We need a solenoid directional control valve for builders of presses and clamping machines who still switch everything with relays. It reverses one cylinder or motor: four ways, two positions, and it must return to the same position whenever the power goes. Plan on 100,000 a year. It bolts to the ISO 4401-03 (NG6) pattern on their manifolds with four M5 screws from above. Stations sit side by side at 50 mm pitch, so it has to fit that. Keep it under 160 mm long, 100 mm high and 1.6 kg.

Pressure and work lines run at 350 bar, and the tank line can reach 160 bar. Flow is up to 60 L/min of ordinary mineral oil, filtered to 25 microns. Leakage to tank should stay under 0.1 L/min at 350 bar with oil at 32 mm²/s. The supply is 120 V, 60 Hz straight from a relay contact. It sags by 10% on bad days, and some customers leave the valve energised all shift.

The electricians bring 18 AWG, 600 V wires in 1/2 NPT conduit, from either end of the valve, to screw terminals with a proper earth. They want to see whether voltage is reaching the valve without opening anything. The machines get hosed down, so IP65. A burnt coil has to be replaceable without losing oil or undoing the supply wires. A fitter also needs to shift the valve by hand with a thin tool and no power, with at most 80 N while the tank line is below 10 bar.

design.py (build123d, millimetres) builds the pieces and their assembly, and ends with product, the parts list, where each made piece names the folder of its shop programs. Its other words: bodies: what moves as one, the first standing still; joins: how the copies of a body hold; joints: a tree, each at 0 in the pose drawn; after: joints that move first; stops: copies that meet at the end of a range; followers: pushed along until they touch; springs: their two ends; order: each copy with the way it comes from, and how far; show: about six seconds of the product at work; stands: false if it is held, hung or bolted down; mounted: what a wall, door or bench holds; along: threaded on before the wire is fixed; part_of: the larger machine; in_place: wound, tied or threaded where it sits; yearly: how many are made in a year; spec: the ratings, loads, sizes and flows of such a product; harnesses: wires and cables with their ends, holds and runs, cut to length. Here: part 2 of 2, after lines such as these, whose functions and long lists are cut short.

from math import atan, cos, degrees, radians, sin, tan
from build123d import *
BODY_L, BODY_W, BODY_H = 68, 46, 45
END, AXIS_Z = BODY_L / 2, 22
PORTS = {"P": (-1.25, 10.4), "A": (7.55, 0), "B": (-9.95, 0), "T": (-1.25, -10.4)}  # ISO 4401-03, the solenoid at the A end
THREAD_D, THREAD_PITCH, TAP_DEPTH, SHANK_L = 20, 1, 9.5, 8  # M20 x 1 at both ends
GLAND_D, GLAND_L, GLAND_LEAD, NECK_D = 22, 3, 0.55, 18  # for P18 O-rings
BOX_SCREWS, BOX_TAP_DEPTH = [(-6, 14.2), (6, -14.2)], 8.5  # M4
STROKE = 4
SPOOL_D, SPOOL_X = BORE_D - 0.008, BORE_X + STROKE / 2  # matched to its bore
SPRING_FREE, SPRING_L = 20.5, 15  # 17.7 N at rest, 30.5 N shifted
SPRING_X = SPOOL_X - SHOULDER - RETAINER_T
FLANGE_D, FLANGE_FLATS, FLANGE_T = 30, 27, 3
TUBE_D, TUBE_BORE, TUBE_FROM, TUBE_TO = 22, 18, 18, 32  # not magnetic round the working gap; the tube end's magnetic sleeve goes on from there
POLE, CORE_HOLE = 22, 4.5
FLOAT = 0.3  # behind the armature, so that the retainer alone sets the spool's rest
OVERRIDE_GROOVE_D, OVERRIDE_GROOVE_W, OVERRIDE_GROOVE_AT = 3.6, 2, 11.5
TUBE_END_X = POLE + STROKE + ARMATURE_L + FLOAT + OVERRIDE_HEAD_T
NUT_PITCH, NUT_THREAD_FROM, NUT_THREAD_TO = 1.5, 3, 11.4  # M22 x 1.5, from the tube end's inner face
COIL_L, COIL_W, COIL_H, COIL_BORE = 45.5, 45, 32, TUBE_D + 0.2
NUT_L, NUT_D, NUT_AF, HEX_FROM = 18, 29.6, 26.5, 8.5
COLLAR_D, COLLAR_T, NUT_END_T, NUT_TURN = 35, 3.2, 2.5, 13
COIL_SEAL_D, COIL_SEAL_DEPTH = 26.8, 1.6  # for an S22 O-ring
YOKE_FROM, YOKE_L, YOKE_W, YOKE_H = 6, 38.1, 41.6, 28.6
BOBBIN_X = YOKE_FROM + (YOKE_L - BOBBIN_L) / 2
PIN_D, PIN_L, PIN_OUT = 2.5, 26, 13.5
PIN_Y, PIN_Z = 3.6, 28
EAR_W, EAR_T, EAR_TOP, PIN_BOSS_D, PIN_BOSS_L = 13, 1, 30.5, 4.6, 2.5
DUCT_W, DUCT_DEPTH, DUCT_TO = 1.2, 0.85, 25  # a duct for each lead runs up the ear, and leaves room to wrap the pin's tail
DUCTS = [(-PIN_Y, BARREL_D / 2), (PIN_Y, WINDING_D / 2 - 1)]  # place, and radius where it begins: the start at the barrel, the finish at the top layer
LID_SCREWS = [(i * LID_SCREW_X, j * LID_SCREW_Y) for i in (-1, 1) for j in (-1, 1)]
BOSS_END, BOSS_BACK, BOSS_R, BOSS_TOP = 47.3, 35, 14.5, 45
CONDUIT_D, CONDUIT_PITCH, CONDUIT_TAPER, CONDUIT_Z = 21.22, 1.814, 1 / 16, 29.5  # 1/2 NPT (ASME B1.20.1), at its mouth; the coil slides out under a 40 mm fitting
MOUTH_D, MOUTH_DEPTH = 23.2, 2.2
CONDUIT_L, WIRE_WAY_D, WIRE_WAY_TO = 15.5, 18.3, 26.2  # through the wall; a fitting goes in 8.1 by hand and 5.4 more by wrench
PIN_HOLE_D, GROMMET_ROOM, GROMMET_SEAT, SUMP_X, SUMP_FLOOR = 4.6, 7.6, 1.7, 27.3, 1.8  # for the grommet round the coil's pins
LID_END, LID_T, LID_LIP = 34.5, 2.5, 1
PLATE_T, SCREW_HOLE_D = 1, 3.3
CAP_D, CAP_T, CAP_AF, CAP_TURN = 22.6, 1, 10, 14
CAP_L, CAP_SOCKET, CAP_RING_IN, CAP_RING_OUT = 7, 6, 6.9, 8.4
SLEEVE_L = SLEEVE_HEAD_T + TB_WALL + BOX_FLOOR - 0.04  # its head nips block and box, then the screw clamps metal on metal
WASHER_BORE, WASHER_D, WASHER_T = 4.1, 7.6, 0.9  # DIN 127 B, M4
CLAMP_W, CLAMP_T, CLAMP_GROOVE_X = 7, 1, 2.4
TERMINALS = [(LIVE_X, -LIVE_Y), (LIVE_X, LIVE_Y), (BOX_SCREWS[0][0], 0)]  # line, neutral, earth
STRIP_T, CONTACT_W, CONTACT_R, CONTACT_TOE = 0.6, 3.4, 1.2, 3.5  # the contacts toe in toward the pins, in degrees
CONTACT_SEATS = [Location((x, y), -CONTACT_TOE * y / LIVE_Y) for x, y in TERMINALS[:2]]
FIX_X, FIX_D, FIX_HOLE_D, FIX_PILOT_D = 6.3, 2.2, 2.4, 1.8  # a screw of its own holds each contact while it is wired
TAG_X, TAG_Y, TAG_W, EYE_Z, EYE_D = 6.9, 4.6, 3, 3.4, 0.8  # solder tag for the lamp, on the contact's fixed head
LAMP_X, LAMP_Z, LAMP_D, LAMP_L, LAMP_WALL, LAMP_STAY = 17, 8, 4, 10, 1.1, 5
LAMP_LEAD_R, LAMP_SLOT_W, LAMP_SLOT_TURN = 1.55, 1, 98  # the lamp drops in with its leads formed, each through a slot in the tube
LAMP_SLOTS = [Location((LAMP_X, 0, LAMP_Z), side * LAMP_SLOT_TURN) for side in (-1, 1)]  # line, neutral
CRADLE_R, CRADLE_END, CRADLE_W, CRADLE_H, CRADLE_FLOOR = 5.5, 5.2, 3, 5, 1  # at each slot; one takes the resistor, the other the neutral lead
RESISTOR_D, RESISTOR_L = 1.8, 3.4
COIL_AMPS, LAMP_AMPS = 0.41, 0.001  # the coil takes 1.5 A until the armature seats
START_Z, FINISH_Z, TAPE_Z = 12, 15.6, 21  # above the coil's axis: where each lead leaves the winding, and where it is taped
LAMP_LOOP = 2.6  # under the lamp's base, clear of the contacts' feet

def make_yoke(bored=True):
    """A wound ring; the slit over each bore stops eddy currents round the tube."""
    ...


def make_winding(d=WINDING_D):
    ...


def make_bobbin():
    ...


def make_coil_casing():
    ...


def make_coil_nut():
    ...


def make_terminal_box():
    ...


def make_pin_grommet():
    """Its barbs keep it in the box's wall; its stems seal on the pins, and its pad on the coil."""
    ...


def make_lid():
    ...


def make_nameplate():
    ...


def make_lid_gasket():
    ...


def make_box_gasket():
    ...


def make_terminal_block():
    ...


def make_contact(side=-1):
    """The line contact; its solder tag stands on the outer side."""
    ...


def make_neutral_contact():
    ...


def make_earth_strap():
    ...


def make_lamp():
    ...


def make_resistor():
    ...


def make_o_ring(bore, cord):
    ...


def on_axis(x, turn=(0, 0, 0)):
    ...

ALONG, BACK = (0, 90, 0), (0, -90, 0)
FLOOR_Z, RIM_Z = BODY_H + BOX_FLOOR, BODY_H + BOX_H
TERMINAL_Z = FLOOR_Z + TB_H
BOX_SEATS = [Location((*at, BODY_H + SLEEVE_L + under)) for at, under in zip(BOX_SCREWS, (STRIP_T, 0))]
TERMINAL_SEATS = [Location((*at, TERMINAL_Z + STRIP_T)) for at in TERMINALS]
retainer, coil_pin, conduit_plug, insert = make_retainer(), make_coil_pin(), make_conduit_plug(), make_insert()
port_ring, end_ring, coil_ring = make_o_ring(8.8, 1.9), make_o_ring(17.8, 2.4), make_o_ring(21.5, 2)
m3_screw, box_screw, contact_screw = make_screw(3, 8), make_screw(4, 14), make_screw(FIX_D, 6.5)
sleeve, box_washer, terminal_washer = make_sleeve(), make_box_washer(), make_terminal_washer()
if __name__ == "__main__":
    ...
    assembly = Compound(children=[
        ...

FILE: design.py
        on_axis(END + TUBE_END_X + OVERRIDE_GROOVE_AT, ALONG) * make_o_ring(3.5, 1.5),  # Override O-ring-1
        on_axis(END + BOBBIN_X) * make_bobbin(),  # Bobbin-1
        on_axis(END + BOBBIN_X) * make_winding(),  # Winding-1
        on_axis(END + YOKE_FROM + YOKE_L / 2) * make_yoke(),  # Yoke-1
        *[Location((END - PIN_OUT, y, AXIS_Z + PIN_Z)) * coil_pin for y in (-PIN_Y, PIN_Y)],  # Coil pin
        on_axis(END) * make_coil_casing(),  # Coil casing-1
        *[on_axis(END + x + COIL_SEAL_DEPTH / 2, ALONG) * coil_ring for x in (FLANGE_T, COIL_L)],  # Coil O-ring
        Location((END - GROMMET_SEAT, 0, AXIS_Z + PIN_Z)) * make_pin_grommet(),  # Pin grommet-1
        on_axis(END + COIL_L, (NUT_TURN, 0, 0)) * make_coil_nut(),  # Coil nut-1
        Location((0, 0, BODY_H)) * make_box_gasket(),  # Box gasket-1
        Location((0, 0, BODY_H)) * make_terminal_box(),  # Terminal box-1
        Location((0, 0, FLOOR_Z)) * make_terminal_block(),  # Terminal block-1
        *[Location((x, y, RIM_Z)) * insert for x, y in LID_SCREWS],  # Lid insert
        *[Location((x, y, TERMINAL_Z)) * insert for x, y in TERMINALS],  # Terminal insert
        CONTACT_SEATS[0] * Pos(0, 0, TERMINAL_Z) * make_contact(),  # Contact-1
        CONTACT_SEATS[1] * Pos(0, 0, TERMINAL_Z) * make_neutral_contact(),  # Neutral contact-1
        *[seat * Pos(FIX_X, 0, TERMINAL_Z + STRIP_T) * contact_screw for seat in CONTACT_SEATS],  # Contact screw
        Location((*TERMINALS[2], TERMINAL_Z), (0, 0, 90)) * make_earth_strap(),  # Earth strap-1
        *[Location((x, y, BODY_H + SLEEVE_L), ALONG) * sleeve for x, y in BOX_SCREWS],  # Sleeve
        *[seat * box_washer for seat in BOX_SEATS],  # Box washer
        *[seat * Pos(0, 0, WASHER_T) * box_screw for seat in BOX_SEATS],  # Box screw
        *[seat * terminal_washer for seat in TERMINAL_SEATS],  # Terminal washer
        *[seat * Pos(0, 0, CLAMP_T) * m3_screw for seat in TERMINAL_SEATS[:2]],  # Terminal screw
        TERMINAL_SEATS[2] * Pos(0, 0, CLAMP_T) * m3_screw,  # Earth screw-1
        Location((LAMP_X, 0, FLOOR_Z + LAMP_Z)) * make_lamp(),  # Neon lamp-1
        LAMP_SLOTS[0] * Pos(CRADLE_R, 0, FLOOR_Z + CRADLE_FLOOR) * make_resistor(),  # Lamp resistor-1
        Location((0, 0, RIM_Z)) * make_lid_gasket(),  # Lid gasket-1
        Location((0, 0, RIM_Z)) * make_lid(),  # Lid-1
        Location((0, 0, RIM_Z + LID_T)) * make_nameplate(),  # Nameplate-1
        *[Location((x, y, RIM_Z + LID_T + PLATE_T)) * m3_screw for x, y in LID_SCREWS],  # Lid screw
        *[Rot(0, 0, a) * Location((BOSS_END - MOUTH_DEPTH, 0, BODY_H + CONDUIT_Z), (CAP_TURN, 0, 0)) * conduit_plug for a in (0, 180)],  # Conduit plug
    ])


def made(folder, material, finish, **more):
    return {"folder": folder, "material": material, "finish": finish, **more}


def o_ring(size):
    return {"bought": f"ORING {size}", "material": "rubber NBR"}


def thread(male, d, pitch, x0, x1, z=0, **more):
    return {"male": male, "d": d, "pitch": pitch, "from": [x0, 0, z], "to": [x1, 0, z], **more}


def copies(name, count):
    return [f"{name}-{k + 1}" for k in range(count)]


def put(names, way, travel=40):
    return {"put": names.split(", ") if isinstance(names, str) else names, "from": way, "travel": travel}


def flow(inlet, outlet, bar, at):
    return {"of": "hydraulic oil", "bar": bar, "in": [*PORTS[inlet], 3], "out": [*PORTS[outlet], 3], "open": {"armature": at}, "shut": {"armature": STROKE - at}}


def wire_end(on, by, at, out):
    return {"on": on, "by": by, "at": at, "out": out}


def in_duct(k, z):
    """A point on the middle line of a duct of the bobbin, z above the coil's axis."""
    return [END + BOBBIN_X + EAR_T + DUCT_DEPTH / 2, DUCTS[k][0], AXIS_Z + z]


def by_lamp(k, r, z):
    """A point in line with a slot of the lamp's tube, r out and z up from the lamp's base."""
    return list((LAMP_SLOTS[k] * Pos(r, 0, FLOOR_Z + z)).position)


def lamp_loop(k, length, to):
    """A lead of the lamp, formed to a U under the tube's wall."""
    return {"via": [f"lamp {k + 1}", length, *[by_lamp(k, r, -LAMP_LOOP) for r in (LAMP_LEAD_R, CRADLE_R)], to], "dressed": True}


def tag_end(contact, k):
    eye = (CONTACT_SEATS[k] * Pos(TAG_X, (2 * k - 1) * (TAG_Y - STRIP_T), TERMINAL_Z + EYE_Z)).position
    return wire_end(contact, "solder", list(eye), list((Vector(*by_lamp(k, CRADLE_R, 0)[:2], eye.Z) - eye).normalized()))


UP, DOWN, RIGHT, LEFT = [0, 0, 1], [0, 0, -1], [1, 0, 0], [-1, 0, 0]
SHANK_THREAD = thread(True, THREAD_D, THREAD_PITCH, -SHANK_L, -GLAND_L)
CONDUIT_THREADS = [thread(False, CONDUIT_D, CONDUIT_PITCH, s * (BOSS_END - MOUTH_DEPTH), s * (BOSS_END - MOUTH_DEPTH - CONDUIT_L), CONDUIT_Z, taper="1:16") for s in (-1, 1)]

product = {
    "name": "Solenoid directional control valve",
    "yearly": 100000,
    "pieces": {
        "Body": made("body", "ductile iron", "blackened steel", threads=[thread(False, THREAD_D, THREAD_PITCH, s * (END - GLAND_L), s * (END - TAP_DEPTH), AXIS_Z) for s in (-1, 1)]),
        "Spool": made("spool", "bearing steel 100Cr6", "steel"),
        "Retainer": made("retainer", "steel DC01", "steel"),
        "Return spring": made("spring", "spring steel", "steel"),
        "End plug": made("end_plug", "free-cutting steel 11SMnPb30", "blackened steel", threads=[SHANK_THREAD]),
        "Fixed core": made("core", "stainless steel 430", "stainless steel", threads=[SHANK_THREAD], set=True),  # its annealed solenoid grade
        "Shading ring": made("shading_ring", "copper", "copper"),
        "Pressure tube": made("tube", "stainless steel 304", "stainless steel"),
        "Tube end": made("tube_end", "stainless steel 430", "stainless steel", threads=[thread(True, TUBE_D, NUT_PITCH, NUT_THREAD_FROM, NUT_THREAD_TO)]),  # its annealed solenoid grade
        "Armature": made("armature", "stainless steel 430", "nickel"),  # its annealed solenoid grade
        "Push pin": made("push_pin", "stainless steel 304", "stainless steel"),
        "Override pin": made("override_pin", "brass C360", "brass"),
        "Bobbin": made("bobbin", "PPS-GF40", "brown plastic"),
        "Winding": made("winding", "copper winding", "copper"),
        "Yoke": made("yoke", "electrical steel M270-35A", "steel"),
        "Coil pin": made("coil_pin", "brass C260", "tin"),
        "Coil casing": made("coil_casing", "BMC", "#161616 plastic"),
        "Coil nut": made("coil_nut", "PA6-GF30", "#1e1e1e plastic", threads=[thread(False, TUBE_D, NUT_PITCH, NUT_THREAD_FROM + TUBE_END_X - COIL_L, NUT_L - NUT_END_T)]),
        "Box gasket": made("box_gasket", "foam", "black foam"),  # closed-cell NBR sponge
        "Terminal box": made("terminal_box", "BMC", "#161616 plastic", threads=CONDUIT_THREADS),
        "Pin grommet": made("pin_grommet", "rubber NBR", "black rubber"),
        "Terminal block": made("terminal_block", "PBT-GF30 V0", "grey plastic"),
        "Contact": made("contact", "phosphor bronze", "tin", flexible=True),
        "Neutral contact": made("neutral_contact", "phosphor bronze", "tin", flexible=True),
        "Earth strap": made("earth_strap", "brass C260", "brass"),
        "Sleeve": made("sleeve", "brass C360", "brass"),
        "Lid gasket": made("lid_gasket", "foam", "black foam"),  # closed-cell NBR sponge
        "Lid": made("lid", "PC V0", "clear"),
        "Nameplate": made("nameplate", "aluminium 5052-H32", "#23449c paint"),
        "Conduit plug": made("conduit_plug", "HDPE", "#e8601c plastic", threads=[thread(True, CONDUIT_D, CONDUIT_PITCH, 0, -CAP_L, taper="1:16")]),
        "Port O-ring": o_ring("8.8x1.9"),
        "End O-ring": o_ring("17.8x2.4"),
        "Override O-ring": o_ring("3.5x1.5"),
        "Coil O-ring": o_ring("21.5x2"),
        "Lid insert": {"bought": "INSERT M3x5"},
        "Terminal insert": {"bought": "INSERT M3x5"},
        "Lid screw": {"bought": "ISO7045 M3x8", "finish": "zinc steel"},
        "Terminal screw": {"bought": "ISO7045 M3x8", "finish": "zinc steel"},
        "Earth screw": {"bought": "ISO7045 M3x8", "finish": "zinc steel"},
        "Box screw": {"bought": "ISO7045 M4x14", "finish": "zinc steel"},
        "Contact screw": {"bought": "TAPPING 2.2x6.5", "finish": "zinc steel"},
        "Box washer": {"bought": f"spring lock washer M4, DIN 127 B, {WASHER_BORE} x {WASHER_D} x {WASHER_T}", "material": "zinc steel", "finish": "zinc steel"},
        "Terminal washer": {"bought": f"square wire-clamping washer M3, {CLAMP_W} x {CLAMP_W} x {CLAMP_T}, captive on its screw", "material": "zinc steel", "finish": "zinc steel"},
        "Neon lamp": {"bought": "neon indicator lamp 120 V 0.1 W through 82k, 4 x 10, wire ended", "finish": "clear", "material": "glass", "grams": 0.3},
        "Lamp resistor": {"bought": f"metal film resistor 82k 0.25 W, axial, {RESISTOR_D} x {RESISTOR_L}", "finish": "#7fa8c9 paint", "material": "ceramic", "grams": 0.04},
    },
    # The retainers lie loose on the stems, and the second may stay on its seat as the spool shifts
    "bodies": {"frame": ["Body-1"], "armature": ["Armature-1"], "push pin": ["Push pin-1"], "spool": ["Spool-1", *copies("Retainer", 2)], "override": ["Override pin-1", "Override O-ring-1"]},
    "joins": [
        ["Shading ring-1", "Fixed core-1", "press"],
        ["Fixed core-1", "Shading ring-1", "stake"],
        ["Pressure tube-1", "Fixed core-1", "weld"],  # laser weld all round, on the spigot, flush in its chamfer
        ["Pressure tube-1", "Tube end-1", "weld"],  # laser butt weld all round, on a mandrel, flush in its chamfer; both are then reamed in line
        ["Winding-1", "Bobbin-1", "linked"],  # wound on it
        *[[pin, "Bobbin-1", "press"] for pin in copies("Coil pin", 2)],  # on a knurl
        *[["Coil casing-1", inside, "overmould"] for inside in ("Yoke-1", "Bobbin-1", "Winding-1", *copies("Coil pin", 2))],
        *[["Terminal box-1", insert, "overmould"] for insert in copies("Lid insert", 4)],
        *[[insert, "Terminal block-1", "press"] for insert in copies("Terminal insert", 3)],  # knurled and set in hot
        ["Pin grommet-1", "Terminal box-1", "snap"],
        *[[part, "Terminal block-1", "glue"] for part in ("Neon lamp-1", "Lamp resistor-1")],  # neutral-cure silicone
        *[[ring, "Body-1", "press"] for ring in copies("Port O-ring", 4)],  # tight in their recesses
    ],
    "joints": [
        {"name": "armature", "type": "slide", "on": "frame", "moves": "armature", "at": [END + POLE + STROKE, 0, AXIS_Z], "axis": LEFT, "range": [-FLOAT, STROKE]},
        {"name": "push pin", "type": "slide", "on": "frame", "moves": "push pin", "at": [END, 0, AXIS_Z], "axis": LEFT, "range": [0, STROKE]},
        {"name": "spool", "type": "slide", "on": "frame", "moves": "spool", "at": [SPOOL_X, 0, AXIS_Z], "axis": LEFT, "range": [0, STROKE]},
        {"name": "override", "type": "slide", "on": "frame", "moves": "override", "at": [END + TUBE_END_X, 0, AXIS_Z], "axis": LEFT, "range": [0, STROKE + FLOAT], "after": {"armature": STROKE}},  # the pin pushes the armature ahead of it
    ],
    "followers": [{"joint": "push pin", "between": ["Push pin-1", "Armature-1"], "toward": -1}, {"joint": "spool", "between": ["Spool-1", "Push pin-1"], "toward": -1}],
    "stops": [
        {"joint": "armature", "at": STROKE, "between": ["Armature-1", "Fixed core-1"]},
        {"joint": "armature", "at": -FLOAT, "between": ["Armature-1", "Override pin-1"]},
        {"joint": "spool", "at": 0, "between": ["Retainer-2", "Fixed core-1"]},
        {"joint": "override", "at": 0, "between": ["Override pin-1", "Tube end-1"]},
        {"joint": "override", "at": STROKE + FLOAT, "between": ["Override pin-1", "Armature-1"]},
    ],
    "springs": [{"copy": "Return spring-1", "from": ["frame", [SPRING_X - SPRING_L, 0, AXIS_Z]], "to": ["spool", [SPRING_X, 0, AXIS_Z]]}],
    # The installer brings line, neutral and earth through a conduit to the three screws; the contacts feed the coil's pins, and the strap earths the body
    "harnesses": [
        # The winding's own wire in PTFE sleeves, taped into the ducts, wrapped round the pins' tails and soldered
        {"name": "Coil leads", "after": "Winding-1",
         "ends": {"start": wire_end("Winding-1", "lead", in_duct(0, START_Z), UP), "finish": wire_end("Winding-1", "lead", in_duct(1, FINISH_Z), UP),
                  **{f"pin {k + 1}": wire_end(f"Coil pin-{k + 1}", "solder", in_duct(k, PIN_Z - PIN_D / 2), DOWN) for k in (0, 1)}},
         "holds": {f"duct {k + 1}": {"by": "tape", "on": "Bobbin-1", "at": in_duct(k, TAPE_Z), "along": UP} for k in (0, 1)},
         "runs": [["start", TAPE_Z - START_Z, "duct 1", 4.75, "pin 1"], ["finish", TAPE_Z - FINISH_Z, "duct 2", 4.75, "pin 2"]],
         "wires": [["L", "pin 1.1", "start.1", "0.06 mm2 PTFE black", COIL_AMPS], ["N", "pin 2.1", "finish.2", "0.06 mm2 PTFE white", COIL_AMPS]]},
        # Lamp and resistor come butt-welded; their leads lie in PTFE sleeves, are hooked through the tags' eyes and soldered
        {"name": "Lamp leads", "after": "Lamp resistor-1",
         "ends": {"line tag": tag_end("Contact-1", 0), "neutral tag": tag_end("Neutral contact-1", 1),
                  "resistor 1": wire_end("Lamp resistor-1", "lead", by_lamp(0, CRADLE_R, CRADLE_FLOOR + RESISTOR_L), UP),
                  "resistor 2": wire_end("Lamp resistor-1", "lead", by_lamp(0, CRADLE_R, CRADLE_FLOOR), DOWN),
                  **{f"lamp {k + 1}": wire_end("Neon lamp-1", "lead", by_lamp(k, LAMP_LEAD_R, 0), DOWN) for k in (0, 1)}},
         "holds": {"cradle": {"by": "glue", "on": "Terminal block-1", "at": by_lamp(1, CRADLE_R, CRADLE_H - 1.5), "along": UP}},
         "runs": [["resistor 1", 9, "line tag"], lamp_loop(0, 8.5, "resistor 2"), lamp_loop(1, 11, "cradle"), ["cradle", 9.5, "neutral tag"]],
         "wires": [["L", "line tag.1", "resistor 1.1", "AWG28 PTFE black", LAMP_AMPS], ["LAMP", "resistor 2.2", "lamp 1.1", "AWG28 PTFE black", LAMP_AMPS],
                   ["N", "lamp 2.2", "neutral tag.1", "AWG28 PTFE white", LAMP_AMPS]]},
    ],
    "order": [
        {"group": "override", "steps": [{"put": ["Override pin-1"]}, put("Override O-ring-1", RIGHT)]},
        {"group": "can", "steps": [{"put": ["Tube end-1"]}, put("Pressure tube-1", LEFT), put("@override", LEFT, 60), put("Armature-1", LEFT)]},
        {"group": "tube", "steps": [{"put": ["Fixed core-1"]}, put("Shading ring-1", RIGHT), put("@can", RIGHT), put("End O-ring-2", LEFT), put("Push pin-1", LEFT)]},
        {"group": "coil", "steps": [
            {"put": ["Bobbin-1"]}, put(copies("Coil pin", 2), LEFT), {"put": ["Winding-1"], "in_place": "wound"}, put("Yoke-1", DOWN), put("Coil casing-1", RIGHT, 60)]},
        *[{"group": f"clamp {k}", "steps": [{"put": [screw]}, put(f"Terminal washer-{k}", DOWN)]} for k, screw in enumerate([*copies("Terminal screw", 2), "Earth screw-1"], 1)],
        {"group": "terminals", "steps": [
            {"put": ["Terminal block-1"]}, put(copies("Terminal insert", 3), UP), put("Contact-1", [0, -1, 0]), put("Neutral contact-1", [0, 1, 0]), put(copies("Contact screw", 2), UP),
            put("Neon lamp-1, Lamp resistor-1", UP), put(copies("Sleeve", 2), UP), put("Earth strap-1", UP), *[put(f"@clamp {k}", UP) for k in (1, 2, 3)]]},
        {"group": "box", "steps": [{"put": copies("Lid insert", 4)}, put("Terminal box-1", DOWN), put("Pin grommet-1", RIGHT)]},
        {"group": "plug", "steps": [{"put": ["End plug-1"]}, put("End O-ring-1", RIGHT)]},
        {"put": ["Body-1"]}, put("Spool-1", RIGHT, 70), put("Retainer-2", RIGHT), put("@tube", RIGHT),
        put("Retainer-1", LEFT), put("Return spring-1", LEFT), put("@plug", LEFT),
        put("Box gasket-1", UP), put("@box", UP), put("@terminals", UP, 50), put(copies("Box washer", 2), UP, 50), put(copies("Box screw", 2), UP, 50),
        put("Coil O-ring-1", RIGHT, 70), put("@coil", RIGHT, 80), put("Coil O-ring-2", RIGHT), put("Coil nut-1", RIGHT),
        put("Lid gasket-1", UP), put("Lid-1", UP), put("Nameplate-1", UP), put(copies("Lid screw", 4), UP),
        put("Conduit plug-1", RIGHT), put("Conduit plug-2", LEFT), put(copies("Port O-ring", 4), DOWN),
    ],
    "show": [
        {"light": True, "move": {"armature": STROKE}, "seconds": 1}, {"light": True, "seconds": 1}, {"light": False, "move": {"armature": 0}, "seconds": 1},
        {"move": {"armature": STROKE, "override": STROKE + FLOAT}, "seconds": 1.5}, {"move": {"armature": 0, "override": 0}, "seconds": 1.5},
    ],
    "stands": False,
    "mounted": ["Body-1"],
    "part_of": "hydraulic manifold",
    "spec": {
        "size": [145.5, 46, 93], "grams": 1450, "volts": 120, "watts": 29, "ip": 65,
        "mates": [["Body-1", "NG6 valve"], ["Terminal box-1", "1/2 NPT"]],
        # The motor is the solenoid, rated at its pull at the start, 33 N (29 N hot); it has 50 N at the crossover and 120 N seated
        "work": [{"drive": "armature", "by": "motor", "out": "spool", "travel": STROKE, "rated": 33}],
        "loads": [{"in": "Body-1", "bar": 350}, {"in": "Pressure tube-1", "bar": 160}, {"in": "Tube end-1", "bar": 160}],
        "flows": [flow("P", "A", 350, 0), flow("B", "T", 160, 0), flow("P", "B", 350, STROKE), flow("A", "T", 160, STROKE)],  # to 60 l/min
    },
}
